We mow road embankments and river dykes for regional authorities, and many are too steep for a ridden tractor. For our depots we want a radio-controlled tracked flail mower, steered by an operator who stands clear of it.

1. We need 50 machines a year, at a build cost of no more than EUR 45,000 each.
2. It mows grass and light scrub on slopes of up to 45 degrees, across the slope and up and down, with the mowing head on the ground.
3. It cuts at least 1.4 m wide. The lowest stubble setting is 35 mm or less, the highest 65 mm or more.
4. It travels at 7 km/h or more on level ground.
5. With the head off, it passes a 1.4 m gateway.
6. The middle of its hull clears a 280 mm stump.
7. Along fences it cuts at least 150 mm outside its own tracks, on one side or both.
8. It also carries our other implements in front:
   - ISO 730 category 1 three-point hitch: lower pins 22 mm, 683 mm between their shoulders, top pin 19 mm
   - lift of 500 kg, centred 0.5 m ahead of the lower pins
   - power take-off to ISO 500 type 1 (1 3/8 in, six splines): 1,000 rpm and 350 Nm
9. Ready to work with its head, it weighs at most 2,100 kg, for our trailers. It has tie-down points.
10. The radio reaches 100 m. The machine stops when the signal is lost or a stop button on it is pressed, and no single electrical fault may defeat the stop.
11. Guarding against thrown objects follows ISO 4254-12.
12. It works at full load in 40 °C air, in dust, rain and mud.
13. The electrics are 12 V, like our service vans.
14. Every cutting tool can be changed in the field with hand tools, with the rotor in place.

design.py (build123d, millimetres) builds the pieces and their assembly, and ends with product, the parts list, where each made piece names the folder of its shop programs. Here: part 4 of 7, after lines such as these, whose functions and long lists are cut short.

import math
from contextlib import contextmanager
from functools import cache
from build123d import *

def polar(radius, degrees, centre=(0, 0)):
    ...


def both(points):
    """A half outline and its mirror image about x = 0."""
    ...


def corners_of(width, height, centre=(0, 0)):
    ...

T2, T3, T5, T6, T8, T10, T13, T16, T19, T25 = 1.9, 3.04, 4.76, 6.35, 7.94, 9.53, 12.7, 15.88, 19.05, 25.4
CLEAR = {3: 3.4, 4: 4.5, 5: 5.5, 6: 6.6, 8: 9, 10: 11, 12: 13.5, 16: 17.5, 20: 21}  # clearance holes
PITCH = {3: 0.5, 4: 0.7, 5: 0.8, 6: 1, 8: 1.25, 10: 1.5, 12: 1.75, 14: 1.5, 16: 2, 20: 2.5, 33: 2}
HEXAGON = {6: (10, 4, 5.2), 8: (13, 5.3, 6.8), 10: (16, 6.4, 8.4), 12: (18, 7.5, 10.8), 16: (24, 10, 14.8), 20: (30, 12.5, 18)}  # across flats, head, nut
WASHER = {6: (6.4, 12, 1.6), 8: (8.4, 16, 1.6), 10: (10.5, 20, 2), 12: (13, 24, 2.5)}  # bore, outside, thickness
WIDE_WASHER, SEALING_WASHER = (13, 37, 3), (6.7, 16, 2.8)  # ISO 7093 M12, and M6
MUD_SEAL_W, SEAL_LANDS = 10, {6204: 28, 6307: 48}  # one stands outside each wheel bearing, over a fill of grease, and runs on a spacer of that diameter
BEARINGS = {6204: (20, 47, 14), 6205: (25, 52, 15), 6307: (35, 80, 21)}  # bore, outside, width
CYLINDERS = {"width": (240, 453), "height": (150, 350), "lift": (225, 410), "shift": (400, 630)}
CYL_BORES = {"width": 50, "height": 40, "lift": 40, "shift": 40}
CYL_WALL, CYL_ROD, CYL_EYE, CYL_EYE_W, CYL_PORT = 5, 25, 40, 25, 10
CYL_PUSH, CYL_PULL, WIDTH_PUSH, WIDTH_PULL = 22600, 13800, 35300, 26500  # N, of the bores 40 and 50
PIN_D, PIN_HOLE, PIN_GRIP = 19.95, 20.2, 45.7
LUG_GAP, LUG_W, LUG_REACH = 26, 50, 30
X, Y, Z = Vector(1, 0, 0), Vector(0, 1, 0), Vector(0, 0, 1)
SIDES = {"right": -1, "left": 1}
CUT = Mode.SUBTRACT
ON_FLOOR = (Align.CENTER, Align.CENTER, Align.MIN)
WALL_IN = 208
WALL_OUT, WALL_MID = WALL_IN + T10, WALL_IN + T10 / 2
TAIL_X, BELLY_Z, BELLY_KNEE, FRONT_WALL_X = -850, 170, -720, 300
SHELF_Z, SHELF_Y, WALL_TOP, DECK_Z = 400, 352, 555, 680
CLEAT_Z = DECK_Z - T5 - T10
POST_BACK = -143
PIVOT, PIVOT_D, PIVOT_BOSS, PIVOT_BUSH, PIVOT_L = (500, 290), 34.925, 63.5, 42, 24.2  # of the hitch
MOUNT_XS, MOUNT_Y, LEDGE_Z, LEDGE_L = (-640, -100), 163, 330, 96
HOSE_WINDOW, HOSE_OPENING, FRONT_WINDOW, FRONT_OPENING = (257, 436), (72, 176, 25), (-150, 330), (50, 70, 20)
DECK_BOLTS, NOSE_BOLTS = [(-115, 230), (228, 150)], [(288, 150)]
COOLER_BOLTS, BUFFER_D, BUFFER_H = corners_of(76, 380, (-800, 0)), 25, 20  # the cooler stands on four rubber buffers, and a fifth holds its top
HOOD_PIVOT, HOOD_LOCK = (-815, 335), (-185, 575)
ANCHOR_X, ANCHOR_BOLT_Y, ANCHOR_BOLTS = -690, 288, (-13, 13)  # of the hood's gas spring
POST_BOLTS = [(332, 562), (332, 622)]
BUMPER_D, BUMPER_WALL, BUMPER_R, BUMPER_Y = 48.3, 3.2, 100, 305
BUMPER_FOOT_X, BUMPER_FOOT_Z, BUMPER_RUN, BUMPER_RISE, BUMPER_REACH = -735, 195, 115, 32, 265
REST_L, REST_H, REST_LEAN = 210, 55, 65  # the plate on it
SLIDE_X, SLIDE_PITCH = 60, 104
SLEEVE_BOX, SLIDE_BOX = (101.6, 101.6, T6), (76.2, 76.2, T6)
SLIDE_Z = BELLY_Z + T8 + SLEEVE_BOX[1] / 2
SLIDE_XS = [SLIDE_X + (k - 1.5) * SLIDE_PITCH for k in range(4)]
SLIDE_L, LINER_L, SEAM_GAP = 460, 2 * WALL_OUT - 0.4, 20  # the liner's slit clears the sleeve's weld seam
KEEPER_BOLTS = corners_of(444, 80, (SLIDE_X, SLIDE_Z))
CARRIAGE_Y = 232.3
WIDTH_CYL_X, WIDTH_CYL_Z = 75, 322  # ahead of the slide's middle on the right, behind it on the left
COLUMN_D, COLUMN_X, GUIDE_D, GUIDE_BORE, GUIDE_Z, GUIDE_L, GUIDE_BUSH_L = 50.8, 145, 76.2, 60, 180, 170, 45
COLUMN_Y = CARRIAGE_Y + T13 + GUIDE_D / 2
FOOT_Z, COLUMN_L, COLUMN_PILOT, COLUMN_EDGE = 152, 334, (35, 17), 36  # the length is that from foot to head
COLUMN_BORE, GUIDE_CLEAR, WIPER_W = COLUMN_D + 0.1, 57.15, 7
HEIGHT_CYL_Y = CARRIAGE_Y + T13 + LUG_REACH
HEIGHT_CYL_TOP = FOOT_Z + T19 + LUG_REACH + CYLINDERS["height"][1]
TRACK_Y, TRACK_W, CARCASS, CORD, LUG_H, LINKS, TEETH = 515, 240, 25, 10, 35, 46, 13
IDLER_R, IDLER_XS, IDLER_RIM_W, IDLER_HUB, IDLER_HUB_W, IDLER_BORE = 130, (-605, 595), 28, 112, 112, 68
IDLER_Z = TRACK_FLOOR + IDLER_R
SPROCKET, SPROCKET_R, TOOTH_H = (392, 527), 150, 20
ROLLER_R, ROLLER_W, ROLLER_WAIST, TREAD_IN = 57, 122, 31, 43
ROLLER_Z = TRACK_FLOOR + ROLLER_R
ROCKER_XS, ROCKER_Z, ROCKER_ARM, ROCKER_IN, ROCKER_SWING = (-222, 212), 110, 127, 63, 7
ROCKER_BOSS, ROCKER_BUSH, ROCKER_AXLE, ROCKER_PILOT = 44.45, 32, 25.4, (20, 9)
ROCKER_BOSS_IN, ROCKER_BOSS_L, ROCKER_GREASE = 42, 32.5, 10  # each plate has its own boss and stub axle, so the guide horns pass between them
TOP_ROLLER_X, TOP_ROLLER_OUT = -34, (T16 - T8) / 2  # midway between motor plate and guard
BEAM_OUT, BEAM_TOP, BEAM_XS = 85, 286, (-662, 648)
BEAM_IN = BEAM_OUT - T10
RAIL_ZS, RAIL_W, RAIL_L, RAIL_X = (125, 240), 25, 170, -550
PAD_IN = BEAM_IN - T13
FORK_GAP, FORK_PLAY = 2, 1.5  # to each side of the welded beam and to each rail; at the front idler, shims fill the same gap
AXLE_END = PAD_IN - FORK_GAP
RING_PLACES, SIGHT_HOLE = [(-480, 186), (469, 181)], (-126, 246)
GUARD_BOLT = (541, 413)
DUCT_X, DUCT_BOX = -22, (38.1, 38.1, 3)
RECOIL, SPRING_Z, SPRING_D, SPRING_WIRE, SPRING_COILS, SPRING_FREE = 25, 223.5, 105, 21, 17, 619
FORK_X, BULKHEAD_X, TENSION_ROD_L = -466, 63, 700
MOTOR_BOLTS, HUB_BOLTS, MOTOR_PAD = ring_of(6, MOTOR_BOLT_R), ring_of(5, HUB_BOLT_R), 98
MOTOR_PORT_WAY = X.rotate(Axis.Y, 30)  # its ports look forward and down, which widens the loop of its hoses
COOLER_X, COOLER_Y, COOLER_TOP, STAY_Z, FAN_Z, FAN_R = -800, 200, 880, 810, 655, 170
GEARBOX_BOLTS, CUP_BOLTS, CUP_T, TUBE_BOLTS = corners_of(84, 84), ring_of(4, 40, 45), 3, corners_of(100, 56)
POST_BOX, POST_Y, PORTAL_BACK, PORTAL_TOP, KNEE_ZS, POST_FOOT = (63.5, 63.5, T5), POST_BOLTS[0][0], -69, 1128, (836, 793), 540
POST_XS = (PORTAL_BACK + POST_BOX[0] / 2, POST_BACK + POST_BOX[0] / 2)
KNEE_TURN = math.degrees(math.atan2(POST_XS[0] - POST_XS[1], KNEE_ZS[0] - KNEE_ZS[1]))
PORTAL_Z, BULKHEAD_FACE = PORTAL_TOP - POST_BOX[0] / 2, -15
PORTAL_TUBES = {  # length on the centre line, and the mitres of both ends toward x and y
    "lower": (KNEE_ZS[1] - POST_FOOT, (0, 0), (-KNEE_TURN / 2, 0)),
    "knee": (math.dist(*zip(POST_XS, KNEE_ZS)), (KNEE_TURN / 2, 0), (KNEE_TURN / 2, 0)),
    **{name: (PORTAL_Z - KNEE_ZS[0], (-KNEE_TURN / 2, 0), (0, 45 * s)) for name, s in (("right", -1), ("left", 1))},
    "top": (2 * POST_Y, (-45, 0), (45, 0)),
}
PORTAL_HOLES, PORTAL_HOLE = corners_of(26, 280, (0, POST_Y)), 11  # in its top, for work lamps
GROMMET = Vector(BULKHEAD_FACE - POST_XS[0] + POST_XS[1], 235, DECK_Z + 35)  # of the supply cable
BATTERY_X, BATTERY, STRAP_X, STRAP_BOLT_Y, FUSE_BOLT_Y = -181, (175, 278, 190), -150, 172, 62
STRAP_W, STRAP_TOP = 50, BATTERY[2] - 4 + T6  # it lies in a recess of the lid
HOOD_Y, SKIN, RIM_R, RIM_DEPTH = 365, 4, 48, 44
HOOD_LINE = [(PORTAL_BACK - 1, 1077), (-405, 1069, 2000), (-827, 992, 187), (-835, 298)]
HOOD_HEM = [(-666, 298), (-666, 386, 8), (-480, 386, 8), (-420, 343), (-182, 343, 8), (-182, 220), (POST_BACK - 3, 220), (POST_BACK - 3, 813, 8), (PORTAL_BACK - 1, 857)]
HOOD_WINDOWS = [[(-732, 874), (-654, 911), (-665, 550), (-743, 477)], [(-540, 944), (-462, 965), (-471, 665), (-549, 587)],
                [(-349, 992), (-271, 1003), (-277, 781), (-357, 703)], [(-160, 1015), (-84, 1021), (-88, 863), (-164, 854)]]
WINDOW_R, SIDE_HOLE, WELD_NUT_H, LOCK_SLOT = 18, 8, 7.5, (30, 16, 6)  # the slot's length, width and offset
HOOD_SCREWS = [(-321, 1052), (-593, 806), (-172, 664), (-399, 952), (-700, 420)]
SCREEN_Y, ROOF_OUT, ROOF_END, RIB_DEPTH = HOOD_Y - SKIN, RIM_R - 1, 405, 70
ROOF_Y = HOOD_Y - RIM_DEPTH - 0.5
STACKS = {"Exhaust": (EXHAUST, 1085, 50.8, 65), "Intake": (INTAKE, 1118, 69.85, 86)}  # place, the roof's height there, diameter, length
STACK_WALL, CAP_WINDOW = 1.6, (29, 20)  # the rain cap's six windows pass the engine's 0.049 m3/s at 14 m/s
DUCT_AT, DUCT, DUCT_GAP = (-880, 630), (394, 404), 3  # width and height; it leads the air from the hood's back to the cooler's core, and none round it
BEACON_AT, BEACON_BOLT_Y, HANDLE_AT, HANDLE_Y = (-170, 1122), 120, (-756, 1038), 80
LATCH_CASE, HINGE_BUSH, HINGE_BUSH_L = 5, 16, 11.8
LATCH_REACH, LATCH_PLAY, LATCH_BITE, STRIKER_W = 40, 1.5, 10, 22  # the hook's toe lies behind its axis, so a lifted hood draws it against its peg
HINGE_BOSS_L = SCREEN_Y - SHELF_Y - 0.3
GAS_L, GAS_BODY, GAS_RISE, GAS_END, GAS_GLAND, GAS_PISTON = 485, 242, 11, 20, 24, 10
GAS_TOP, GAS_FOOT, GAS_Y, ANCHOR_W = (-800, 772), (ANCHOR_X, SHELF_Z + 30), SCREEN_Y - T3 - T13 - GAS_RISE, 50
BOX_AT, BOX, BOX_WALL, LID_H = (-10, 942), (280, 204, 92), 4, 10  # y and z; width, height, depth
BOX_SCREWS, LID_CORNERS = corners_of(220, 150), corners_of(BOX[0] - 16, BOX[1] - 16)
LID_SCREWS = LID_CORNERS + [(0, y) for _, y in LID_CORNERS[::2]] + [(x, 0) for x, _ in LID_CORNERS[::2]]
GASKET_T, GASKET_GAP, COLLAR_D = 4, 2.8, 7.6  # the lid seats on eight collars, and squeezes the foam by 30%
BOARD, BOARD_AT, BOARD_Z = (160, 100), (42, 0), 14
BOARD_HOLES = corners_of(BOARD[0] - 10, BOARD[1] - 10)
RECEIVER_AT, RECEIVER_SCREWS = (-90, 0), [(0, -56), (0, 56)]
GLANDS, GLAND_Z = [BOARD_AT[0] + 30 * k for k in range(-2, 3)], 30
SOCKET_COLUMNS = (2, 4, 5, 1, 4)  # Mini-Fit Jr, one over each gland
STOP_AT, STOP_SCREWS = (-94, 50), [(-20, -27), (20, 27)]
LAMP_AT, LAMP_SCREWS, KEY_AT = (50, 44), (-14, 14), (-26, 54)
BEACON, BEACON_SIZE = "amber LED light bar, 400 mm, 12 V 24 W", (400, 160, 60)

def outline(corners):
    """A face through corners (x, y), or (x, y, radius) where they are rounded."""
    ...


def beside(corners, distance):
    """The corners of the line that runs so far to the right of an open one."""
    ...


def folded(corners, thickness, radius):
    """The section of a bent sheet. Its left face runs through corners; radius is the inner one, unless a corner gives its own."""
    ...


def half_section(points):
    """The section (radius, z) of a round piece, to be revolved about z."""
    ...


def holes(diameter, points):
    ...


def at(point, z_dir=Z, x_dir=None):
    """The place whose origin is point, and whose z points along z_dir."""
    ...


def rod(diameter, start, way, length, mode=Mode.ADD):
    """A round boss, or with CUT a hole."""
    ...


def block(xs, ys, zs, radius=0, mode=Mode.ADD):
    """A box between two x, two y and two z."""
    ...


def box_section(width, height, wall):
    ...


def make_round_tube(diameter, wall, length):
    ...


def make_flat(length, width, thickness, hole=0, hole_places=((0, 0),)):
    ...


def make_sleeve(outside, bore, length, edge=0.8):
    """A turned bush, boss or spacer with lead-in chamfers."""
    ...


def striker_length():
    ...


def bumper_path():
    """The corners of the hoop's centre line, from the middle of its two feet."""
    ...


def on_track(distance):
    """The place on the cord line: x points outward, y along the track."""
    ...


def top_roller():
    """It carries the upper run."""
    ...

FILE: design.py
def make_portal_tube(name):
    length, start, end = PORTAL_TUBES[name]
    with BuildPart() as tube:
        extrude(Pos(0, 0, -POST_BOX[0]) * box_section(*POST_BOX), length + 2 * POST_BOX[0])
        for z, way, slopes in ((0, 1, start), (length, -1, end)):
            split(bisect_by=Plane((0, 0, z), z_dir=Vector(*(-math.tan(math.radians(a)) for a in slopes), 1) * way))
        for _, z in POST_BOLTS * (name == "lower"):
            rod(CLEAR[10], (-POST_BOX[0] / 2, 0, z - POST_FOOT), X, POST_BOX[2], CUT)
        for y, z in PORTAL_HOLES * (name == "top"):
            rod(PORTAL_HOLE, (POST_BOX[0] / 2, y, z), -X, POST_BOX[2], CUT)
    return tube.part


def make_post_insert():
    """Welded into a post's foot, it takes the two bolts."""
    (_, low), (_, high) = POST_BOLTS
    return make_flat(low + high - 2 * POST_FOOT, 40, T13, 10, [(s * (high - low) / 2, 0) for s in (-1, 1)])


def make_bulkhead():
    """Drawn in side view; z is the machine's -y."""
    step, inner = POST_XS[0] - POST_XS[1], POST_Y - POST_BOX[1] / 2
    drop = (BULKHEAD_FACE - POST_XS[0]) * math.tan(math.radians(KNEE_TURN / 2))
    with BuildPart() as sheet:
        extrude(folded([(BULKHEAD_FACE, PORTAL_TOP - POST_BOX[0]), (BULKHEAD_FACE, KNEE_ZS[0] - drop), (BULKHEAD_FACE - step, KNEE_ZS[1] - drop), (BULKHEAD_FACE - step, DECK_Z + 1)], T3, 4), inner, both=True)
        rod(20, (GROMMET.X, GROMMET.Z, -GROMMET.Y), -X, T3, CUT)
        for y, z in BOX_SCREWS:
            rod(8, (BULKHEAD_FACE, BOX_AT[1] + z, -BOX_AT[0] - y), -X, T3, CUT)
    return sheet.part


def make_grommet(sheet):
    """For a 20 mm hole in a sheet that lies below z = 0. Its lower lip is a cone, which leads it in."""
    with BuildPart() as grommet:
        revolve(half_section([(5, 2), (12.5, 2, 1), (12.5, 0), (10, 0), (10, -sheet), (11, -sheet), (11, -sheet - 1), (9, -sheet - 3), (5, -sheet - 3)]), Axis.Z)
    return grommet.part


def make_battery():
    """Size L3, 74 Ah."""
    (deep, long, high), top = BATTERY, BATTERY[2] - 20
    with BuildPart() as battery:
        block((-deep / 2, deep / 2), (-long / 2, long / 2), (0, top), 3)
        block((-deep / 2 + 50, deep / 2), (-long / 2, long / 2), (top - 10, high), 3)
        with BuildSketch(Plane.YZ.offset(STRAP_X - BATTERY_X)):
            Rectangle(2 * long, 2 * high + 2)
            RectangleRounded(long + 0.2, 2 * (STRAP_TOP - T6), 7, mode=CUT)
        extrude(amount=STRAP_W / 2 + 0.2, both=True, mode=CUT)
        for s in (-1, 1):
            rod(18, (-deep / 2 + 25, s * (long / 2 - 30), top), Z, 18)
    return battery.part


def make_battery_strap():
    """Drawn in front view."""
    out, high, foot = BATTERY[1] / 2 + T6 + 0.2, STRAP_TOP, STRAP_BOLT_Y + 16
    with BuildPart() as strap:
        extrude(folded([(-foot, T6), (-out, T6), (-out, high), (out, high), (out, T6), (foot, T6)], T6, 7), STRAP_W / 2, both=True)
        for s in (-1, 1):
            rod(CLEAR[6], (s * STRAP_BOLT_Y, 0, 0), Y, T6, CUT)
            rod(6, (s * FUSE_BOLT_Y, high, 0), -Y, T6, CUT)
    return strap.part


def make_fuse_box():
    with BuildPart() as box:
        block((-25, 25), (-FUSE_BOLT_Y - 10, FUSE_BOLT_Y + 10), (0, 4.2))
        block((-36, 36), (-52, 52), (0, 52), 4)
        rod(30, (0, 25, 50), Z, 12)
        block((-22, 22), (21, 29), (58, 78), 2)  # the isolator's key
        for s in (-1, 1):
            rod(CLEAR[6], (0, s * FUSE_BOLT_Y, 0), Z, 5, CUT)
    return box.part


@cache
def hood_path(out=0):
    """The hood's top and back in side view, so far out from the line of its edge's centres."""
    corners = beside(HOOD_LINE, out)
    with BuildLine() as path:
        FilletPolyline(*(c[:2] for c in corners), radius=[c[2] for c in corners[1:-1]])
    return path.wire()

def on_roof(near, y=0, out=ROOF_OUT):
    """The place on the roof next to a point of the side view: z points out of it, x along the machine's y."""
    point = hood_path(out).closest_points(Vertex(*near, 0))[0]
    normal = (point - hood_path().closest_points(Vertex(*point))[0]).normalized()
    return at((point.X, y, point.Y), (normal.X, 0, normal.Y), Y)


def rim_section(side, path, radii):
    """The rounded edge between two radii, at the start of path."""
    with BuildSketch() as section:
        with Locations((0, RIM_R)):
            Circle(radii[1])
            if radii[0]:
                Circle(radii[0], mode=CUT)
        Rectangle(RIM_R, RIM_DEPTH, align=Align.MIN, mode=Mode.INTERSECT)
    out = (path % 0).cross(Z)
    return Plane(path @ 0, out, out.cross(Z * side)) * section.sketch


def make_hood_side(side):
    """Drawn in side view, with its outer face at z = 0."""
    path = hood_path()
    with BuildPart() as shell:
        extrude(outline(HOOD_LINE + HOOD_HEM), SKIN, Z * side)
        sweep(rim_section(side, path, (RIM_R - SKIN, RIM_R)), path)
        with BuildSketch():
            for window in HOOD_WINDOWS:
                add(outline([(*corner, WINDOW_R) for corner in window]))
            with Locations(*HOOD_SCREWS):
                Circle(SIDE_HOLE / 2)
            with Locations((HOOD_LOCK[0] + LOCK_SLOT[2], HOOD_LOCK[1])):
                SlotOverall(*LOCK_SLOT[:2])
        extrude(amount=SKIN, both=True, mode=CUT)
    return shell.part


def make_hood_screen():
    """It carries the orange side, and is slotted behind its windows."""
    with BuildPart() as screen:
        with BuildSketch():
            add(outline(beside(HOOD_LINE, -1)[:-1] + [(HOOD_LINE[-1][0] + 1, HOOD_LINE[-1][1] + 3)] + [(x - 2 * (k < 3 or k > 5) + 2 * (k in (4, 5)), z + 3, *r) for k, (x, z, *r) in enumerate(HOOD_HEM[:-1])] + HOOD_HEM[-1:]))
            for upper_rear, upper_front, lower_front, lower_rear in HOOD_WINDOWS:
                for f in ((k + 0.5) / 6 for k in range(6)):
                    top, bottom = (Vector(a) + (Vector(b) - Vector(a)) * f for a, b in ((upper_rear, upper_front), (lower_rear, lower_front)))
                    count = round((top - bottom).length / 110)
                    with Locations(*[bottom + (top - bottom) * ((k + 0.5) / count) for k in range(count)]):
                        Rectangle(9, (top - bottom).length / count - 8, rotation=-Y.get_angle(top - bottom), mode=CUT)
            holes(8, HOOD_SCREWS + [GAS_TOP])
            holes(14, [HOOD_LOCK])
            holes(31.95, [HOOD_PIVOT])
        extrude(amount=T3)
    return screen.part


def stack_seat(name):
    """The middle of its hole in the roof, and the diameter that lets it stand upright there."""
    (x, y), z, d, _ = STACKS[name]
    place = on_roof((x, z), y, ROOF_OUT - T2 / 2)
    slope = math.acos(place.z_axis.direction.Z)
    return place, round(d / math.cos(slope) + T2 * math.tan(slope) + 0.2, 1)


def stack_foot(name):
    return stack_seat(name)[0].position - Z * 8


def make_roof():
    """In the machine's sizes; rolled in two places."""
    *corners, (x0, z0, _) = beside(HOOD_LINE, ROOF_OUT - T2)
    x1, z1, _ = corners[-1]
    with BuildPart() as roof:
        extrude(Plane.XZ * folded(corners + [(x0 + (x1 - x0) * (ROOF_END - z0) / (z1 - z0), ROOF_END)], T2, 0), ROOF_Y, both=True)
        cuts = [stack_seat(name) for name in STACKS]
        cuts += [(on_roof(near, s * y), CLEAR[8]) for near, y in ((BEACON_AT, BEACON_BOLT_Y), (HANDLE_AT, HANDLE_Y)) for s in (-1, 1)]
        for place, d in cuts + [(on_roof(BEACON_AT), 20)]:
            with Locations(place):
                Cylinder(d / 2, 4 * T2, mode=CUT)
        with BuildSketch(Plane(on_roof(DUCT_AT))):  # 0.1 m2 for the cooling air, which the reversed fan blows clean
            with GridLocations(129, 14, 3, 28):
                Rectangle(121, 10)
        extrude(amount=2 * T2, both=True, mode=CUT)
    return roof.part


def make_duct_half():
    """One long side and one short one. It stands on the roof's inside, z = 0."""
    (x, y), middle = (size / 2 for size in DUCT), on_roof(DUCT_AT, out=ROOF_OUT - T2)
    reach = [COOLER_X - 26 - (middle * Pos(0, end * y, 0)).position.X for end in (-1, 1)]
    with BuildPart() as half:
        extrude(folded([(T2 - x, y), (x, y), (x, -y)], T2, 3), round(min(reach) - DUCT_GAP))
    return half.part


def make_hood_rib():
    inner = SCREEN_Y - T3
    with BuildPart() as rib:
        extrude(outline([(c[0], c[1], *c[2:]) for c in both([(ROOF_Y - 3, 0), (inner, -44), (inner, -RIB_DEPTH), (inner - 9, -RIB_DEPTH), (ROOF_Y - 8, -28, 20)])]), T8)
    return rib.part


def make_stack(name):
    return make_round_tube(STACKS[name][2], STACK_WALL, STACKS[name][3])


def make_rain_cap():
    """Clamped on over the intake, whose top is at z = 0."""
    r, (wide, high) = STACKS["Intake"][2] / 2, CAP_WINDOW
    with BuildPart() as cap:
        revolve(half_section([(0, high + 2), (r - 2, high + 2), (r - 2, 0), (r, 0), (r, -12), (r + 4, -12), (r + 4, high + 2), (45, high + 2), (45, high + 6, 3), (0, high + 6)]), Axis.Z)
        with PolarLocations(r - 2, 6):
            with Locations((0, 0, high / 2 + 1)):
                Box(14, wide, high, mode=CUT)
    return cap.part


def make_hinge_boss():
    return make_sleeve(31.75, 8, HINGE_BOSS_L, 0.5)


def make_hinge_bush():
    """Clamped on the hood's boss, it turns in the lug."""
    r, neck = HINGE_BUSH / 2, T10 + 0.7
    with BuildPart() as bush:
        revolve(half_section([(4.25, 0), (r - 0.5, 0), (r, 0.5), (r, neck), (14, neck), (14, HINGE_BUSH_L), (4.25, HINGE_BUSH_L)]), Axis.Z)
    return bush.part


def make_ball_stud():
    with BuildPart() as stud:
        with BuildSketch():
            RegularPolygon(4, 6, major_radius=False)
        extrude(amount=3.85)
        rod(5.4, (0, 0, 0), Z, GAS_RISE)
        rod(6, (0, 0, 0), -Z, 12.5)
        with Locations((0, 0, GAS_RISE)):
            Sphere(5)
    return stud.part


def ball_socket():
    """About its ball, open toward -z, with its shank along x."""
    with BuildPart() as socket:
        revolve(half_section([(0, -3), (8, -3), (8, 7, 1.5), (0, 7)]), Axis.Z)
        rod(10, (6.4, 0, 0), X, GAS_END - 6.4)
        Sphere(5.1, mode=CUT)
    return socket.part


def make_gas_spring_tube():
    with BuildPart() as tube:
        revolve(outline([(GAS_END, 0), (GAS_END, 9, 3.6), (GAS_END + GAS_BODY, 9, 1.8), (GAS_END + GAS_BODY, 4.1), (GAS_END + GAS_BODY - GAS_GLAND, 4.1), (GAS_END + GAS_BODY - GAS_GLAND, 8), (GAS_END + 6, 8), (GAS_END + 6, 0)]), Axis.X)
        add(ball_socket())
    return tube.part


def make_gas_spring_rod():
    with BuildPart() as piston:
        shoulder = GAS_L - GAS_END - GAS_BODY + GAS_GLAND
        rod(8, (GAS_END, 0, 0), X, shoulder - GAS_END)
        rod(15.8, (shoulder, 0, 0), X, GAS_PISTON)
        add(ball_socket())
    return piston.part


def hood_open():
    """The hood's angle when the gas spring is right out."""
    foot, top = math.dist(HOOD_PIVOT, GAS_FOOT), math.dist(HOOD_PIVOT, GAS_TOP)
    spread = lambda length: math.degrees(math.acos((foot**2 + top**2 - length**2) / (2 * foot * top)))
    return spread(GAS_L) - spread(math.dist(GAS_FOOT, GAS_TOP))


def make_stud_pad():
    return make_flat(40, 40, T13, 6)


def make_spring_anchor():
    """Drawn in front view; z is the machine's x."""
    face = GAS_RISE - GAS_Y
    with BuildPart() as anchor:
        extrude(folded([(14 - ANCHOR_BOLT_Y, SHELF_Z), (face, SHELF_Z), (face, GAS_FOOT[1] + 14)], T5, 6), ANCHOR_W / 2, both=True)
        rod(CLEAR[6], (face, GAS_FOOT[1], 0), X, T5, CUT)
        for z in ANCHOR_BOLTS:
            rod(8, (-ANCHOR_BOLT_Y, SHELF_Z, z), Y, T5, CUT)
    return anchor.part


def make_latch_case():
    """Along z from the screen's inner face. Two pegs stop the cam."""
    with BuildPart() as case:
        Cylinder(20, LATCH_CASE, align=ON_FLOOR)
        for x, y in ((12, -10.5), (-10.5, 12)):
            rod(5, (x, y, 0), Z, 10)
        rod(12.1, (0, 0, 0), Z, LATCH_CASE, CUT)
    return case.part


def make_latch_cam(side):
    """Shut, its hook hangs down, and the toe points along x."""
    toe, back = -LATCH_REACH - LATCH_PLAY, -LATCH_BITE - 2
    hook = [(8, 8, 8), (-8, 8, 8), (-8, -17), (back - 12, -28, 6), (back - 12, toe - 11, 8), (0, toe - 11, 6), (0, toe), (back, toe), (back, -31), (8, -17, 3)]
    with BuildPart() as cam:
        extrude(Pos(0, 0, 7) * outline([(x, side * z, *r) for x, z, *r in hook]), 3)
        rod(15, (0, 0, LATCH_CASE + 0.1), Z, 3)
        rod(12, (0, 0, -0.1), Z, 8)
        rod(13.6, (0, 0, -0.1), -Z, 2)
        block((-4, 4), (-4, 4), (-6.5, 0))
    return cam.part


def make_handle():
    with BuildPart() as handle:
        for s in (-1, 1):
            rod(24, (s * HANDLE_Y, 0, 0), Z, 50)
        block((-HANDLE_Y - 16, HANDLE_Y + 16), (-15, 15), (38, 58), 7)
        for s in (-1, 1):
            rod(8, (s * HANDLE_Y, 0, 0), Z, 13, CUT)
    return handle.part


def make_beacon_base():
    with BuildPart() as base:
        for inset, start, high in ((7, 0, 16), (4, 16, 3)):
            with BuildSketch(Plane.XY.offset(start)):
                RectangleRounded(BEACON_SIZE[0] - 2 * inset, BEACON_SIZE[1] - 2 * inset, 50 - inset)
            extrude(amount=high)
        for s in (-1, 1):
            rod(8, (s * BEACON_BOLT_Y, 0, 0), Z, 13, CUT)
        rod(28, (0, 0, 0), Z, 3, CUT)  # for the grommet
    return base.part


def make_beacon_lens():
    """It grips the lip of the base."""
    with BuildPart() as lens:
        with BuildSketch(Plane.XY.offset(13)):
            RectangleRounded(*BEACON_SIZE[:2], 50)
        extrude(amount=BEACON_SIZE[2] - 13)
        fillet(lens.edges().group_by(Axis.Z)[-1], 20)
        add(make_beacon_base(), mode=CUT)
    return lens.part


def box_rim(inset):
    return outline([(*p, 10 - inset) for p in corners_of(BOX[0] - 2 * inset, BOX[1] - 2 * inset)])


def make_control_box():
    """Open toward +z. Its -x wall faces the machine's right."""
    (x, y), deep = (BOX[0] / 2, BOX[1] / 2), BOX[2]
    with BuildPart() as box:
        extrude(box_rim(0), deep)
        extrude(Pos(0, 0, BOX_WALL) * box_rim(BOX_WALL), deep, mode=CUT)
        for point in LID_SCREWS:  # the posts at mid-edge end above the glands' nuts
            rod(13, (*point, deep), -Z, deep - 1 if point in LID_CORNERS else 30)
        bosses = [(LID_SCREWS, COLLAR_D, deep - 1, deep + GASKET_GAP, 3.2), (shifted(BOARD_HOLES, BOARD_AT), 8, 1, BOARD_Z, 2.2), (shifted(RECEIVER_SCREWS, RECEIVER_AT), 11, 1, BOARD_Z, 3.2)]
        for points, outside, low, high, pilot in bosses:
            for point in points:
                rod(outside, (*point, low), Z, high - low)
                rod(pilot, (*point, high), -Z, min(high - 2, 16), CUT)
        for point in BOX_SCREWS:
            rod(CLEAR[6], (*point, 0), Z, BOX_WALL, CUT)
        for u in GLANDS:
            rod(16.6, (u, -y, GLAND_Z), Y, BOX_WALL, CUT)
        rod(20.6, (-x, *KEY_AT), X, BOX_WALL, CUT)
        for (u, w), d in [*((point, CLEAR[4]) for point in shifted([(b, a) for a, b in STOP_SCREWS], STOP_AT)), (STOP_AT, 10)]:
            rod(d, (u, y, w), -Y, BOX_WALL, CUT)
        for along_lamp, d in [*((v, CLEAR[4]) for v in LAMP_SCREWS), (0, 8)]:
            rod(d, (-x, LAMP_AT[0] + along_lamp, LAMP_AT[1]), X, BOX_WALL, CUT)
    return box.part


def shifted(points, by):
    return [(x + by[0], y + by[1]) for x, y in points]


def make_box_gasket():
    with BuildPart() as gasket:
        with BuildSketch():
            add(box_rim(0))
            add(box_rim(BOX_WALL), mode=CUT)
            with Locations(*LID_SCREWS):
                Circle(7.5)
            holes(COLLAR_D + 0.2, LID_SCREWS)
        extrude(amount=GASKET_T)
    return gasket.part


def make_box_lid():
    with BuildPart() as lid:
        extrude(box_rim(0), LID_H)
        fillet(lid.edges().group_by(Axis.Z)[-1], 3)
        extrude(outline([(*p, 12) for p in corners_of(BOX[0] - 26, BOX[1] - 26)]), LID_H - BOX_WALL, mode=CUT)
        with BuildSketch():
            with Locations(*LID_SCREWS):
                Circle(7.5)
            with GridLocations(BOX[0] / 5, 0, 4, 1):
                Rectangle(3, BOX[1] - 20)
            with GridLocations(0, BOX[1] / 4, 1, 3):
                Rectangle(BOX[0] - 20, 3)
        extrude(amount=LID_H - BOX_WALL)  # bosses and ribs
        for point in LID_SCREWS:
            rod(CLEAR[4], (*point, 0), Z, LID_H, CUT)
            rod(8.6, (*point, 4), Z, LID_H, CUT)
    return lid.part


def make_controller_board():
    with BuildPart() as board:
        with BuildSketch():
            Rectangle(*BOARD)
            holes(3.2, BOARD_HOLES)
            holes(3, [(gland - BOARD_AT[0] + s * 2.1 * (columns - 1) * (columns > 2), 6.6 - BOARD[1] / 2) for gland, columns in zip(GLANDS, SOCKET_COLUMNS) for s in (-1, 1)])  # the sockets' pegs
        extrude(amount=1.6)
    return board.part


def make_receiver():
    with BuildPart() as receiver:
        block((-30, 30), (-63, 63), (0, 3))
        block((-34, 34), (-48, 48), (0, 21), 3)
        rod(8, (22, 44, 12), Y, 42)  # aerial
        for point in RECEIVER_SCREWS:
            rod(CLEAR[4], (*point, 0), Z, 3, CUT)
    return receiver.part


def make_stop_station():
    with BuildPart() as station:
        with BuildSketch():
            RectangleRounded(68, 68, 5)
        extrude(amount=53)
        rod(29.5, (0, 0, 53), Z, 11)
        rod(18.2, (0, 0, 50), Z, 14, CUT)
        rod(24, (0, 0, 47), Z, 8, CUT)
        for point in STOP_SCREWS:
            rod(4, (*point, 0), Z, 9, CUT)
    return station.part


def make_stop_button():
    with BuildPart() as button:
        revolve(half_section([(0, 52), (11.5, 52), (11.5, 55), (9, 55), (9, 73), (20, 73, 1.5), (20, 92, 9.5), (0, 92)]), Axis.Z)
    return button.part


def make_signal_part(green):
    """The wall is at x = 0, and the column stands beside it along y."""
    with BuildPart() as part:
        low, high = (-38, 28) if green else (28, 73)
        revolve(outline([(-24, low), (-4, low, 6 * green), (-4, high, 8 * (not green)), (-24, high)]), Axis((-24, 0, 0), Y))
        if green:
            block((-14, 0), (-22, 22), (-9, 9))
            for v in LAMP_SCREWS:
                rod(4, (0, v, 0), -X, 9, CUT)
    return part.part


def make_key_switch():
    with BuildPart() as switch:
        revolve(half_section([(0, -30), (8, -30), (8, -12), (10, -12), (10, 0), (13.5, 0), (13.5, 4), (11, 8), (0, 8)]), Axis.Z)
        block((-4.5, 4.5), (-1, 1), (2, 8), mode=CUT)
    return switch.part


def make_gland():
    with BuildPart() as gland:
        revolve(half_section([(5, -8), (8, -8), (8, 0), (7.6, 0), (7.6, 5.5), (10.6, 5.5), (10.6, 19), (7.6, 25), (5, 25)]), Axis.Z)
        with BuildSketch():
            RegularPolygon(9.5, 6, major_radius=False)
            Circle(5, mode=CUT)
        extrude(amount=3.5)
    return gland.part


def make_weld_nut():
    """M6, with a flange. Its pilot lies below z = 0."""
    with BuildPart() as nut:
        with BuildSketch():
            RegularPolygon(5, 6, major_radius=False)
        extrude(amount=WELD_NUT_H)
        rod(18.5, (0, 0, 0), Z, 2)
        rod(7.8, (0, 0, 0), -Z, 0.8)
        rod(6, (0, 0, -1), Z, WELD_NUT_H + 1, CUT)
    return nut.part


def make_panel_nut(d):
    with BuildPart() as nut:
        with BuildSketch():
            RegularPolygon(d / 2 + 2, 6, major_radius=False)
            Circle(d / 2, mode=CUT)
        extrude(amount=4)
    return nut.part


def make_tapping_screw(d, length):
    with BuildPart() as screw:
        revolve(half_section([(0, -length), (0.1 * d, -length), (d / 2, 0.8 * d - length), (d / 2, 0), (0.95 * d, 0), (0.95 * d, 0.48 * d), (0.62 * d, 0.83 * d), (0, 0.83 * d)]), Axis.Z)
    return screw.part


# ---------------------------------------------------------------- putting it together: places, bodies, joins, joints and order

PLACES, BODIES, JOINS, STEPS = {}, {"right track": []}, [], [[]]
JOINTS, STOPS, LOOPS, COUPLES, DRIVES, SPRINGS, CABLES = [], [], [], [], [], [], []


class Site:
    """A body, and the frame in which the places on it are given."""

    def __init__(self, body, base=Location()):
        self.body, self.base = body, base
        BODIES.setdefault(body, [])

    def point(self, point):
        return (self.base * Location(Vector(point))).position

    def way(self, way):
        return self.point(way) - self.base.position

    def copy(self, piece, place, **joins):
        PLACES.setdefault(piece, []).append(self.base * place)
        name = f"{piece}-{len(PLACES[piece])}"
        BODIES[self.body].append(name)
        for kind, others in joins.items():
            JOINS.extend([name, other, kind] for other in ([others] if isinstance(others, str) else others))
        return name

    def step(self, names, way=None, travel=200, **more):
        STEPS[-1].append({"put": list(names), **({"from": self.way(way), "travel": travel} if way is not None else {}), **more})

    def put(self, piece, place, way=None, travel=200, path=None, **joins):
        name = self.copy(piece, place, **joins)
        self.step([name], way, travel, **({"path": path} if path else {}))
        return name

    def screws(self, piece, points, way, turned=None, then=(), travel=30):
        """Screws or nuts that bear at points, and come from way; then lists the moves that lead on out of the machine."""
        names = [self.copy(piece, at(point, way, turned)) for point in points]
        travel = int(piece.rpartition("x")[2]) + 5 if piece[-1].isdigit() and "x" in piece.split()[-1] else travel
        self.step(names, path=[self.way(move) for move in (way * travel, *then)]) if then else self.step(names, way, travel)
        return names

    def on_washers(self, piece, d, points, way, then=()):
        self.screws(f"Washer M{d}", points, way, then=then)
        self.screws(piece, [Vector(point) + way * WASHER[d][2] for point in points], way, then=then)

    def with_nuts(self, piece, d, points, way, grip, then=()):
        """Bolts through plates so thick in all, and their lock nuts; then leads the nuts out."""
        self.screws(piece, points, way)
        self.screws(f"Lock nut M{d}", [Vector(point) - way * grip for point in points], -way, then=then, travel=int(piece.rpartition("x")[2]) - grip + 2)

    def joint(self, kind, name, point, axis, base=None, body=None, **more):
        """A joint on this body; gives the site of the body that it moves."""
        JOINTS.append({"name": name, "type": kind, "on": self.body, "moves": body or name, "at": self.point(point), "axis": self.way(axis), **more})
        return Site(body or name, self.base if base is None else base)

    @contextmanager
    def aside(self, name, way, travel=200, **more):
        """What is put inside this block is built on the bench, and then brought in as one."""
        STEPS.append([])
        yield
        steps = STEPS.pop()
        STEPS[0].append({"group": name, "steps": steps})
        self.step(["@" + name], way, travel, **more)


def stand_on(body):
    """The floor carries this body, so the joints that lead to it move the chassis."""
    for joint in JOINTS[::-1]:
        if joint["moves"] == body:
            joint.update(on=body, moves=joint["on"], axis=-joint["axis"])
            body = joint["moves"]
            JOINTS.remove(joint)
            JOINTS.insert(joint["on"] != next(iter(BODIES)), joint)


def upright(y0, y1, x=0, z=0):
    """The place of a plate that is drawn in side view and lies between y0 and y1."""
    return at((x, max(y0, y1), z), -Y)


def crosswise(x, y=0, z=0):
    """The place of a plate that is drawn in front view, with its back at x."""
    return at((x, y, z), X)


def bearing(number, outer_site, seat, inner_site, journal, point, way, travel=60):
    """Presses a bearing from way into its seat and onto its journal; point is the middle of the face that goes in first."""
    rings = [outer_site.copy(f"Bearing {number} outer ring", at(point, way), **({"press": seat} if seat else {})),
             inner_site.copy(f"Bearing {number} inner ring", at(point, way), **({"press": journal} if journal else {}))]
    outer_site.step(rings, way, travel)
    return rings


def lugs(site, base, reach_way, pin_way, on):
    """Welds a pair of cylinder lugs onto a face; gives the middle of their pin."""
    for start in (-LUG_GAP / 2 - T10, LUG_GAP / 2):
        site.put("Cylinder lug", at(Vector(base) + pin_way * start, pin_way, reach_way.cross(pin_way)), reach_way, 60, weld=on)
    return Vector(base) + reach_way * LUG_REACH


def pin(site, middle, way, then=()):
    """A cylinder pin from way, and its circlip from the other side; then lists the moves that lead the pin on out."""
    head = Vector(middle) + way * (PIN_GRIP / 2)
    site.put("Cylinder pin", at(head, -way), path=[site.way(move) for move in (way * 55, *then)])
    site.put("Circlip", at(head - way * (PIN_GRIP + 0.05), -way), -way, 10)


def cylinder_drive(joint, unit, rated, peak, speed):
    # its brake is the pair of lock valves in the valve block
    DRIVES.append({"joint": joint, "by": unit, "rated": rated, "peak": peak, "speed": speed, "brake": True})


def cylinder(kind, barrel_site, rod_site, start, end, ports):
    """Both parts of a cylinder between two pins, which are given in the barrel's frame."""
    way = (Vector(end) - Vector(start)).normalized()
    out = (Vector(end) - Vector(start)).length - CYLINDERS[kind][1]
    place, title = at(start, ports - way * ports.dot(way), way), kind.capitalize()
    return [barrel_site.copy(f"{title} cylinder barrel", place), rod_site.copy(f"{title} cylinder rod", rod_site.base.inverse() * barrel_site.base * place * Pos(out, 0, 0))]


def copies(piece, shape):
    return [place * shape for place in PLACES[piece]]


def edge_trim(sheet):
    return bought(f"rubber edge trim for {sheet:.0f} mm plate, cut to length", "rubber EPDM", "black rubber", 20, flexible=True)


def made(folder, material, finish, **more):
    return {"folder": folder, "material": material, "finish": finish, **more}


def bought(name, material, finish, grams, threads=(), pitch=None, **more):
    """threads: (diameter, mouth, inward way, depth) of each tapped hole; a negative diameter is a male thread."""
    listed = [{"male": d < 0, "d": abs(d), "pitch": pitch or PITCH[abs(d)], "from": Vector(start), "to": Vector(start) + way * depth} for d, start, way, depth in threads]
    return {"bought": name, "material": material, "finish": finish, "grams": grams, **({"threads": listed} if listed else {}), **more}


def cylinder_part(kind, part):
    stroke, bore = CYLINDERS[kind][0], CYL_BORES[kind]
    name = f"hydraulic cylinder {bore}/{CYL_ROD} x {stroke}, 20 mm pins, 180 bar"
    return bought(name, "steel", "#23262b paint", (1500 + 5.5 * stroke) * bore / 40) if part == "barrel" else bought(name, "steel, hard chromed", "chrome", 900 + 3.9 * stroke)


S235, S355, C45, WEAR = "mild steel S235", "structural steel S355", "steel C45", "wear steel 450 HB"
DARK, ORANGE, BLACK, ZINC, BRIGHT = "#343b47 paint", "#f06a0c paint", "#1c1c1e paint", "zinc steel", "bright steel"


def build_chassis():
    """The welded tub, with liners, widening cylinders and carriages. Gives its site and those of the carriages."""
    tub, walls, anchors, carriages = Site("chassis"), {}, {}, {}
    belly = tub.put("Belly", upright(-WALL_IN, WALL_IN))
    sleeves = [tub.put("Slide sleeve", at((x, -WALL_IN, SLIDE_Z), Y), Z, weld=belly) for x in SLIDE_XS]
    front = tub.put("Front wall", crosswise(FRONT_WALL_X), Z, weld=belly)
    for name, s in SIDES.items():
        walls[s] = tub.put(f"{name.capitalize()} wall", upright(s * WALL_IN, s * WALL_OUT), Y * s, weld=[belly, front, *sleeves])
    tub.put("Cooler shelf", at((0, 0, SHELF_Z - BUFFER_H - T8)), Z, weld=walls.values())
    feet = []
    for s, wall in walls.items():
        flat = at((0, 0, SHELF_Z - T8)) if s > 0 else at((0, 0, SHELF_Z), -Z)
        shelf = tub.put("Shelf", flat, Y * s, weld=wall)
        if s < 0:
            tub.put("Cooler stay", upright(-COOLER_Y - BUFFER_H, -COOLER_Y - BUFFER_H - T8), Z, weld=shelf)
        bracket = tub.put("Post bracket", at((POST_BACK - T10 * (s > 0), 0, 0), X * s, Y * s), Y * s, weld=[wall, shelf])
        tub.put("Striker", at((POST_BACK - T10 - striker_length() / 2, s * (SHELF_Y - STRIKER_W / 2), HOOD_LOCK[1] - LATCH_REACH)), -X, 60, weld=bracket)
        feet.append(tub.put("Bumper foot", at((BUMPER_FOOT_X + T10 * (s < 0), 0, 0), X * s, Y * s), -Z, weld=[wall, shelf]))
        tub.put("Hinge lug", upright(s * (SHELF_Y - T10), s * SHELF_Y), -Z, weld=shelf)
        tub.put("Pivot boss", at((PIVOT[0], s * WALL_MID - PIVOT_L / 2, PIVOT[1]), Y), Y * s, weld=wall)
        for x in MOUNT_XS:
            tub.put("Engine ledge", at((x, s * MOUNT_Y, LEDGE_Z)), Z, weld=wall)
        tub.put("Rear cleat", at((DECK_BOLTS[0][0], s * DECK_BOLTS[0][1], CLEAT_Z)), Z, weld=wall)
        tub.put("Front cleat", at(((DECK_BOLTS[1][0] + NOSE_BOLTS[0][0]) / 2, s * DECK_BOLTS[1][1], CLEAT_Z)), Z, weld=front)
        anchors[-s] = lugs(tub, (SLIDE_X + s * WIDTH_CYL_X, s * WALL_IN, WIDTH_CYL_Z), -Y * s, Z, wall)
        stiffened = [f"Cylinder lug-{len(PLACES['Cylinder lug']) - k}" for k in (0, 1)]
        tub.put("Anchor gusset", at((SLIDE_X + s * (WIDTH_CYL_X - LUG_W / 2), s * WALL_IN, SLIDE_Z + SLEEVE_BOX[1] / 2), -X * s, -Y * s), Z, weld=[wall, sleeves[1 + (s > 0)], *stiffened])
    hoop = tub.put("Bumper", at((BUMPER_FOOT_X, 0, BUMPER_FOOT_Z)), -X, weld=feet)
    x, _, z = bumper_path()[2]
    lean = Vector(*polar(1, 180 - REST_LEAN)).rotate(Axis.X, 90)
    tub.put("Hood rest", at(Vector(BUMPER_FOOT_X + x, 0, BUMPER_FOOT_Z + z) + lean * (BUMPER_D + REST_H) / 2 - Y.cross(lean) * T6 / 2, Y.cross(lean), Y), lean, weld=hoop)

    tub.put("Front wall trim", crosswise(FRONT_WALL_X, *FRONT_WINDOW), X, 30)
    for s in walls:
        tub.put("Wall trim", upright(s * WALL_IN, s * WALL_OUT, *HOSE_WINDOW), Y * s, 30)
    tub.step([tub.copy("Slide liner", at((x, -LINER_L / 2, SLIDE_Z), Y)) for x in SLIDE_XS], -Y, 450)
    for s in walls:
        tub.put("Liner keeper", upright(s * WALL_OUT, s * (WALL_OUT + T5)), Y * s)
        tub.screws("Hex bolt M8x16", [(x, s * (WALL_OUT + T5), z) for x, z in KEEPER_BOLTS], Y * s)
    for name, s in SIDES.items():
        # the left carriage is the right one turned half round
        carriage = tub.joint("slide", f"{name} width", (SLIDE_X, s * WALL_OUT, SLIDE_Z), Y * s, Location((SLIDE_X, 0, 0), (0, 0, 90 + 90 * s)), f"{name} carriage", range=[0, CYLINDERS["width"][0]])
        eye = Vector(WIDTH_CYL_X, -HEIGHT_CYL_Y, WIDTH_CYL_Z)
        unit = cylinder("width", tub, carriage, anchors[s], carriage.point(eye), X * s)
        tub.step(unit, Y * s, 500)
        pin(tub, anchors[s], Z)
        with carriage.aside(f"{name} carriage", -Y, 480):
            plate = carriage.put("Carriage plate", upright(-CARRIAGE_Y, -CARRIAGE_Y - T13))
            for x in SLIDE_XS[::2]:
                carriage.put("Slide tube", at((x - SLIDE_X, -CARRIAGE_Y, SLIDE_Z), Y), Y, weld=plate)
            guides = {x: carriage.put("Column guide", at((x, -COLUMN_Y, GUIDE_Z), Z, -Y), -Y, weld=plate) for x in (-COLUMN_X, COLUMN_X)}
            lugs(carriage, (WIDTH_CYL_X, -CARRIAGE_Y - T13, WIDTH_CYL_Z), -Y, Z, plate)
            lugs(carriage, (0, -CARRIAGE_Y - T13, HEIGHT_CYL_TOP), -Y, X, plate)
            for x, guide in guides.items():
                for way in (-Z, Z):
                    mouth = Vector(x, -COLUMN_Y, GUIDE_Z + GUIDE_L / 2) + way * GUIDE_L / 2
                    carriage.put("Guide bush", at(mouth - way * WIPER_W, -way), way, 60, press=guide)
                    carriage.put("Column wiper", at(mouth, -way), way, 20, press=guide)
            carriage.screws("Grease nipple", [(x, -COLUMN_Y - GUIDE_D / 2, GUIDE_Z + GUIDE_L / 2) for x in guides], -Y)
        pin(carriage, eye, Z)
        STOPS.extend({"joint": f"{name} width", "at": end, "between": unit} for end in (0, CYLINDERS["width"][0]))
        cylinder_drive(f"{name} width", unit, WIDTH_PULL, WIDTH_PUSH, 30)  # dry slides and the track's scrub take 18 kN at full width; it is set while the tracks run
        carriages[s] = carriage
    return tub, carriages


def wheel(site, name, piece, kind, number, width, point, s, way, travel):
    """A wheel with its axle, two bearings, their spacers and their seals, brought in as one. Gives the wheel's copy."""
    turning, middle = site.joint("hinge", name, point, Y), Vector(point)
    with site.aside(name, way, travel):
        rim = turning.put(piece, at(middle, Y * s))
        shaft = site.put(f"{kind} axle", at(middle, Y * s), Y, 160)
        for end in (-1, 1):
            face = middle + Y * end * (width / 2 - MUD_SEAL_W)
            bearing(number, turning, rim, site, shaft, face - Y * end * BEARINGS[number][2], Y * end)
            site.put(f"{kind} spacer", at(face, Y * end), Y * end, 35)
            turning.put(f"Mud seal {SEAL_LANDS[number]}x{BEARINGS[number][1]}", at(face, Y * end), Y * end, 35, press=rim)
    return rim

def build_track_unit(name, s, carriage):
    """One track with its beam, wheels and motor, and the columns that it rides up and down on."""
    unit = Site(carriage.body).joint("slide", f"{name} height", (SLIDE_X, s * COLUMN_Y, GUIDE_Z), -Z, Pos(0, s * TRACK_Y, 0), f"{name} track", range=[0, CYLINDERS["height"][0]])
    inward, ends, rims = Y * (-s * TRACK_Y), (-1, 1), []
    columns = [Vector(SLIDE_X + end * COLUMN_X, s * COLUMN_Y, FOOT_Z + T19) + inward for end in ends]
    with unit.aside(f"{name} track unit", Y * s, 400):
        # the beam
        top = unit.put("Beam top", at((0, 0, BEAM_TOP - T8)))
        bulkhead = unit.put("Spring bulkhead", crosswise(BULKHEAD_X), -Z, weld=top)
        plates = {}
        for end in ends:
            with unit.aside(f"{name} beam side {end + 2}", Y * end):
                plates[end * s] = plate = unit.put("Beam side", upright(end * BEAM_IN, end * BEAM_OUT), weld=[top, bulkhead])
                for z in RAIL_ZS:
                    unit.put("Fork rail", upright(end * PAD_IN, end * BEAM_IN, RAIL_X, z), -Y * end, weld=plate)
                unit.put("Idler pad", upright(end * PAD_IN, end * BEAM_IN), -Y * end, weld=plate)
        for x, z in RING_PLACES:
            unit.put("Lashing ring", at((x, s * BEAM_OUT, z), Y * s, -X * s), Y * s, weld=plates[1])
        unit.put("Beam duct", at((DUCT_X, -BEAM_OUT, BEAM_TOP + DUCT_BOX[1] / 2), Y), Z, weld=top)
        motor_plate = unit.put("Motor plate", upright(-s * BEAM_OUT, s * (T16 - BEAM_OUT)), Z, weld=top)
        lying = lambda z: at(Vector(SLIDE_X, 0, z + T19 * (s < 0)) + inward, Z * s)
        foot = unit.put("Column foot", lying(FOOT_Z), -Y * s, weld=plates[-1])
        unit.put("Column head", lying(FOOT_Z + T19 + COLUMN_L), -Y * s, weld=motor_plate)
        low_pin = lugs(unit, Vector(SLIDE_X, s * HEIGHT_CYL_Y, FOOT_Z + T19) + inward, Z, X, foot)

        # rear idler in its sprung fork
        fork = unit.joint("slide", f"{name} recoil", (IDLER_XS[0], 0, IDLER_Z), X, range=[0, RECOIL])
        with fork.aside(f"{name} fork", -X, TENSION_ROD_L + 220):
            bridge = fork.put("Fork bridge", crosswise(FORK_X))
            for end in ends:
                fork.put("Fork arm", upright(end * AXLE_END, end * (AXLE_END + T13)), Y * end, weld=bridge)
            fork.put("Tension rod", at((FORK_X, 0, SPRING_Z), -X), X, weld=bridge)
            fork.put("Spring guide", at((FORK_X + T19, 0, SPRING_Z), X), X, TENSION_ROD_L, weld=bridge)
            spring = fork.put("Recoil spring", at((FORK_X + T19, 0, SPRING_Z), X), X, TENSION_ROD_L)
        nuts = [fork.screws("Nut M20", [(BULKHEAD_X + T19 + k * HEXAGON[20][2], 0, SPRING_Z)], X, then=[-Z * 300], travel=160)[0] for k in (0, 1)]
        SPRINGS.append({"copy": spring, "from": [fork.body, fork.point((FORK_X + T19, 0, SPRING_Z))], "to": [unit.body, unit.point((BULKHEAD_X, 0, SPRING_Z))]})
        STOPS.append({"joint": fork.body, "at": 0, "between": [nuts[0], bulkhead]})
        for site, where, x in ((fork, "rear", IDLER_XS[0]), (unit, "front", IDLER_XS[1])):
            rims.append((f"{name} {where} idler", wheel(site, f"{name} {where} idler", "Idler", "Idler", 6307, IDLER_HUB_W, (x, 0, IDLER_Z), s, X * math.copysign(1, x), 220)))
            if site is unit:
                unit.step([unit.copy("Axle shim", at((x, end * AXLE_END, IDLER_Z), Y * end)) for end in ends], X, 220)
            for end in ends:
                heads = site.screws("Cap screw M16x35", [(x, end * (BEAM_IN - FORK_GAP * (site is fork)), IDLER_Z)], Y * end)
            if site is fork:
                STOPS.append({"joint": fork.body, "at": RECOIL, "between": [heads[0], plates[s]]})

        # rockers, each with two rollers
        for where, x in zip(("rear", "front"), ROCKER_XS):
            rocker = unit.joint("hinge", f"{name} {where} rocker", (x, 0, ROCKER_Z), Y, range=[-ROCKER_SWING, ROCKER_SWING], holds_by="load")
            for end in ends:
                seat = at((x, end * ROCKER_BOSS_IN, ROCKER_Z), Y * end, Z)
                with rocker.aside(f"{rocker.body} half {end + 2}", -Z):
                    boss = rocker.put("Rocker boss", seat)
                    rocker.put("Rocker plate", upright(end * ROCKER_IN, end * (ROCKER_IN + T10), x, ROCKER_Z), Y * end, weld=boss)
                    rocker.put("Rocker bush", seat, Y * end, 50, press=boss)
                    rocker.screws("Grease nipple", [(seat * Pos(ROCKER_BOSS / 2, 0, ROCKER_GREASE)).position], Z)
                unit.put("Rocker axle", at((x, end * BEAM_IN, ROCKER_Z), Y * end), path=[-Y * end * 50, -Z * 200])
                unit.screws("Wide washer M12", [(x, end * BEAM_OUT, ROCKER_Z)], Y * end)
                unit.screws("Hex bolt M12x25", [(x, end * (BEAM_OUT + WIDE_WASHER[2]), ROCKER_Z)], Y * end)
            for k, arm in enumerate((-ROCKER_ARM, ROCKER_ARM)):
                roller = f"{rocker.body} roller {k + 1}"
                rims.append((roller, wheel(rocker, roller, "Track roller", "Roller", 6204, ROLLER_W, (x + arm, 0, ROLLER_Z), s, -Z, 130)))
            for end in ends:
                rocker.screws("Cap screw M12x30", [(x + arm, end * (ROCKER_IN + T10), ROLLER_Z) for arm in (-ROCKER_ARM, ROCKER_ARM)], Y * end)

        # motor, sprocket, top roller and track
        centre = Vector(SPROCKET[0], 0, SPROCKET[1])
        drive = unit.joint("hinge", f"{name} sprocket", centre, Y)
        phase = on_track(0).x_axis.direction.rotate(Axis.X, 90)
        hub = at(centre, Y * s, phase)
        motor = [unit.copy("Track motor case", at(centre, Y * s, -MOTOR_PORT_WAY)), drive.copy("Track motor shaft", hub)]
        unit.step(motor, -Y * s)
        unit.screws("Cap screw M12x35", [centre + Vector(x, -s * (BEAM_OUT + 18), z) for x, z in MOTOR_BOLTS], -Y * s)
        sprocket = drive.put("Sprocket", hub * Pos(0, 0, -T19 / 2), Y * s)
        drive.screws("Hex bolt M16x35", [(hub * Pos(x, y, T19 / 2)).position for x, y in HUB_BOLTS], Y * s)
        roller_x, roller_z = top_roller()
        rims.append((f"{name} top roller", wheel(unit, f"{name} top roller", "Track roller", "Top", 6204, ROLLER_W, (roller_x, s * TOP_ROLLER_OUT, roller_z), s, Y * s, 200)))
        unit.put("Guard spacer", at((GUARD_BOLT[0], s * (T16 - BEAM_OUT), GUARD_BOLT[1]), Y * s), Y * s)
        unit.screws("Hex bolt M12x35", [(x, -s * BEAM_OUT, z) for x, z in (top_roller(), GUARD_BOLT)], -Y * s)
        track = unit.copy("Track", at((0, 0, 0), -Y))
        unit.step([track], in_place="wound")  # it is endless, and is levered on while the nuts hold the rear idler drawn in
        unit.put("Sprocket guard", upright(s * (BEAM_OUT - T8), s * BEAM_OUT), Y * s)
        unit.screws("Hex bolt M12x30", [(x, s * BEAM_OUT, z) for x, z in (top_roller(), GUARD_BOLT)], Y * s)

        high_pin = low_pin + Z * CYLINDERS["height"][1]
        jack = cylinder("height", unit, carriage, low_pin, high_pin, Y * s)
        unit.step(jack, -Y * s, 120)
        pin(unit, low_pin, X)
    unit.step([unit.copy("Column", at(point)) for point in columns], Z, COLUMN_L + 60)
    unit.screws("Shaft washer", [point - Z * T19 for point in columns], -Z)
    unit.screws("Hex bolt M16x35", [point - Z * (T19 + T6) for point in columns], -Z)
    pin(Site(carriage.body), unit.point(high_pin), X)

    # the track turns the rollers too, by friction
    COUPLES.extend({"follows": joint, "drive": drive.body, "between": [rim, sprocket], "belt": track} for joint, rim in rims[:2])
    STOPS.extend({"joint": f"{name} height", "at": end, "between": jack} for end in (0, CYLINDERS["height"][0]))
    cylinder_drive(f"{name} height", jack, CYL_PUSH, CYL_PUSH, 30)
    DRIVES.append({"joint": drive.body, "by": motor, "rated": 1400, "peak": 2000, "speed": 795, "brake": True})  # 250 and 350 bar; 8 km/h


def guard_cup(site, piece, place, bolts):
    """A cup with its cover, and the screws on its floor."""
    out = place.z_axis.direction
    site.step([site.copy(part, place) for part in (piece, f"{piece} cover")], out)
    site.screws("Cap screw M8x16", [(place * Pos(*point, CUP_T)).position for point in bolts], out)
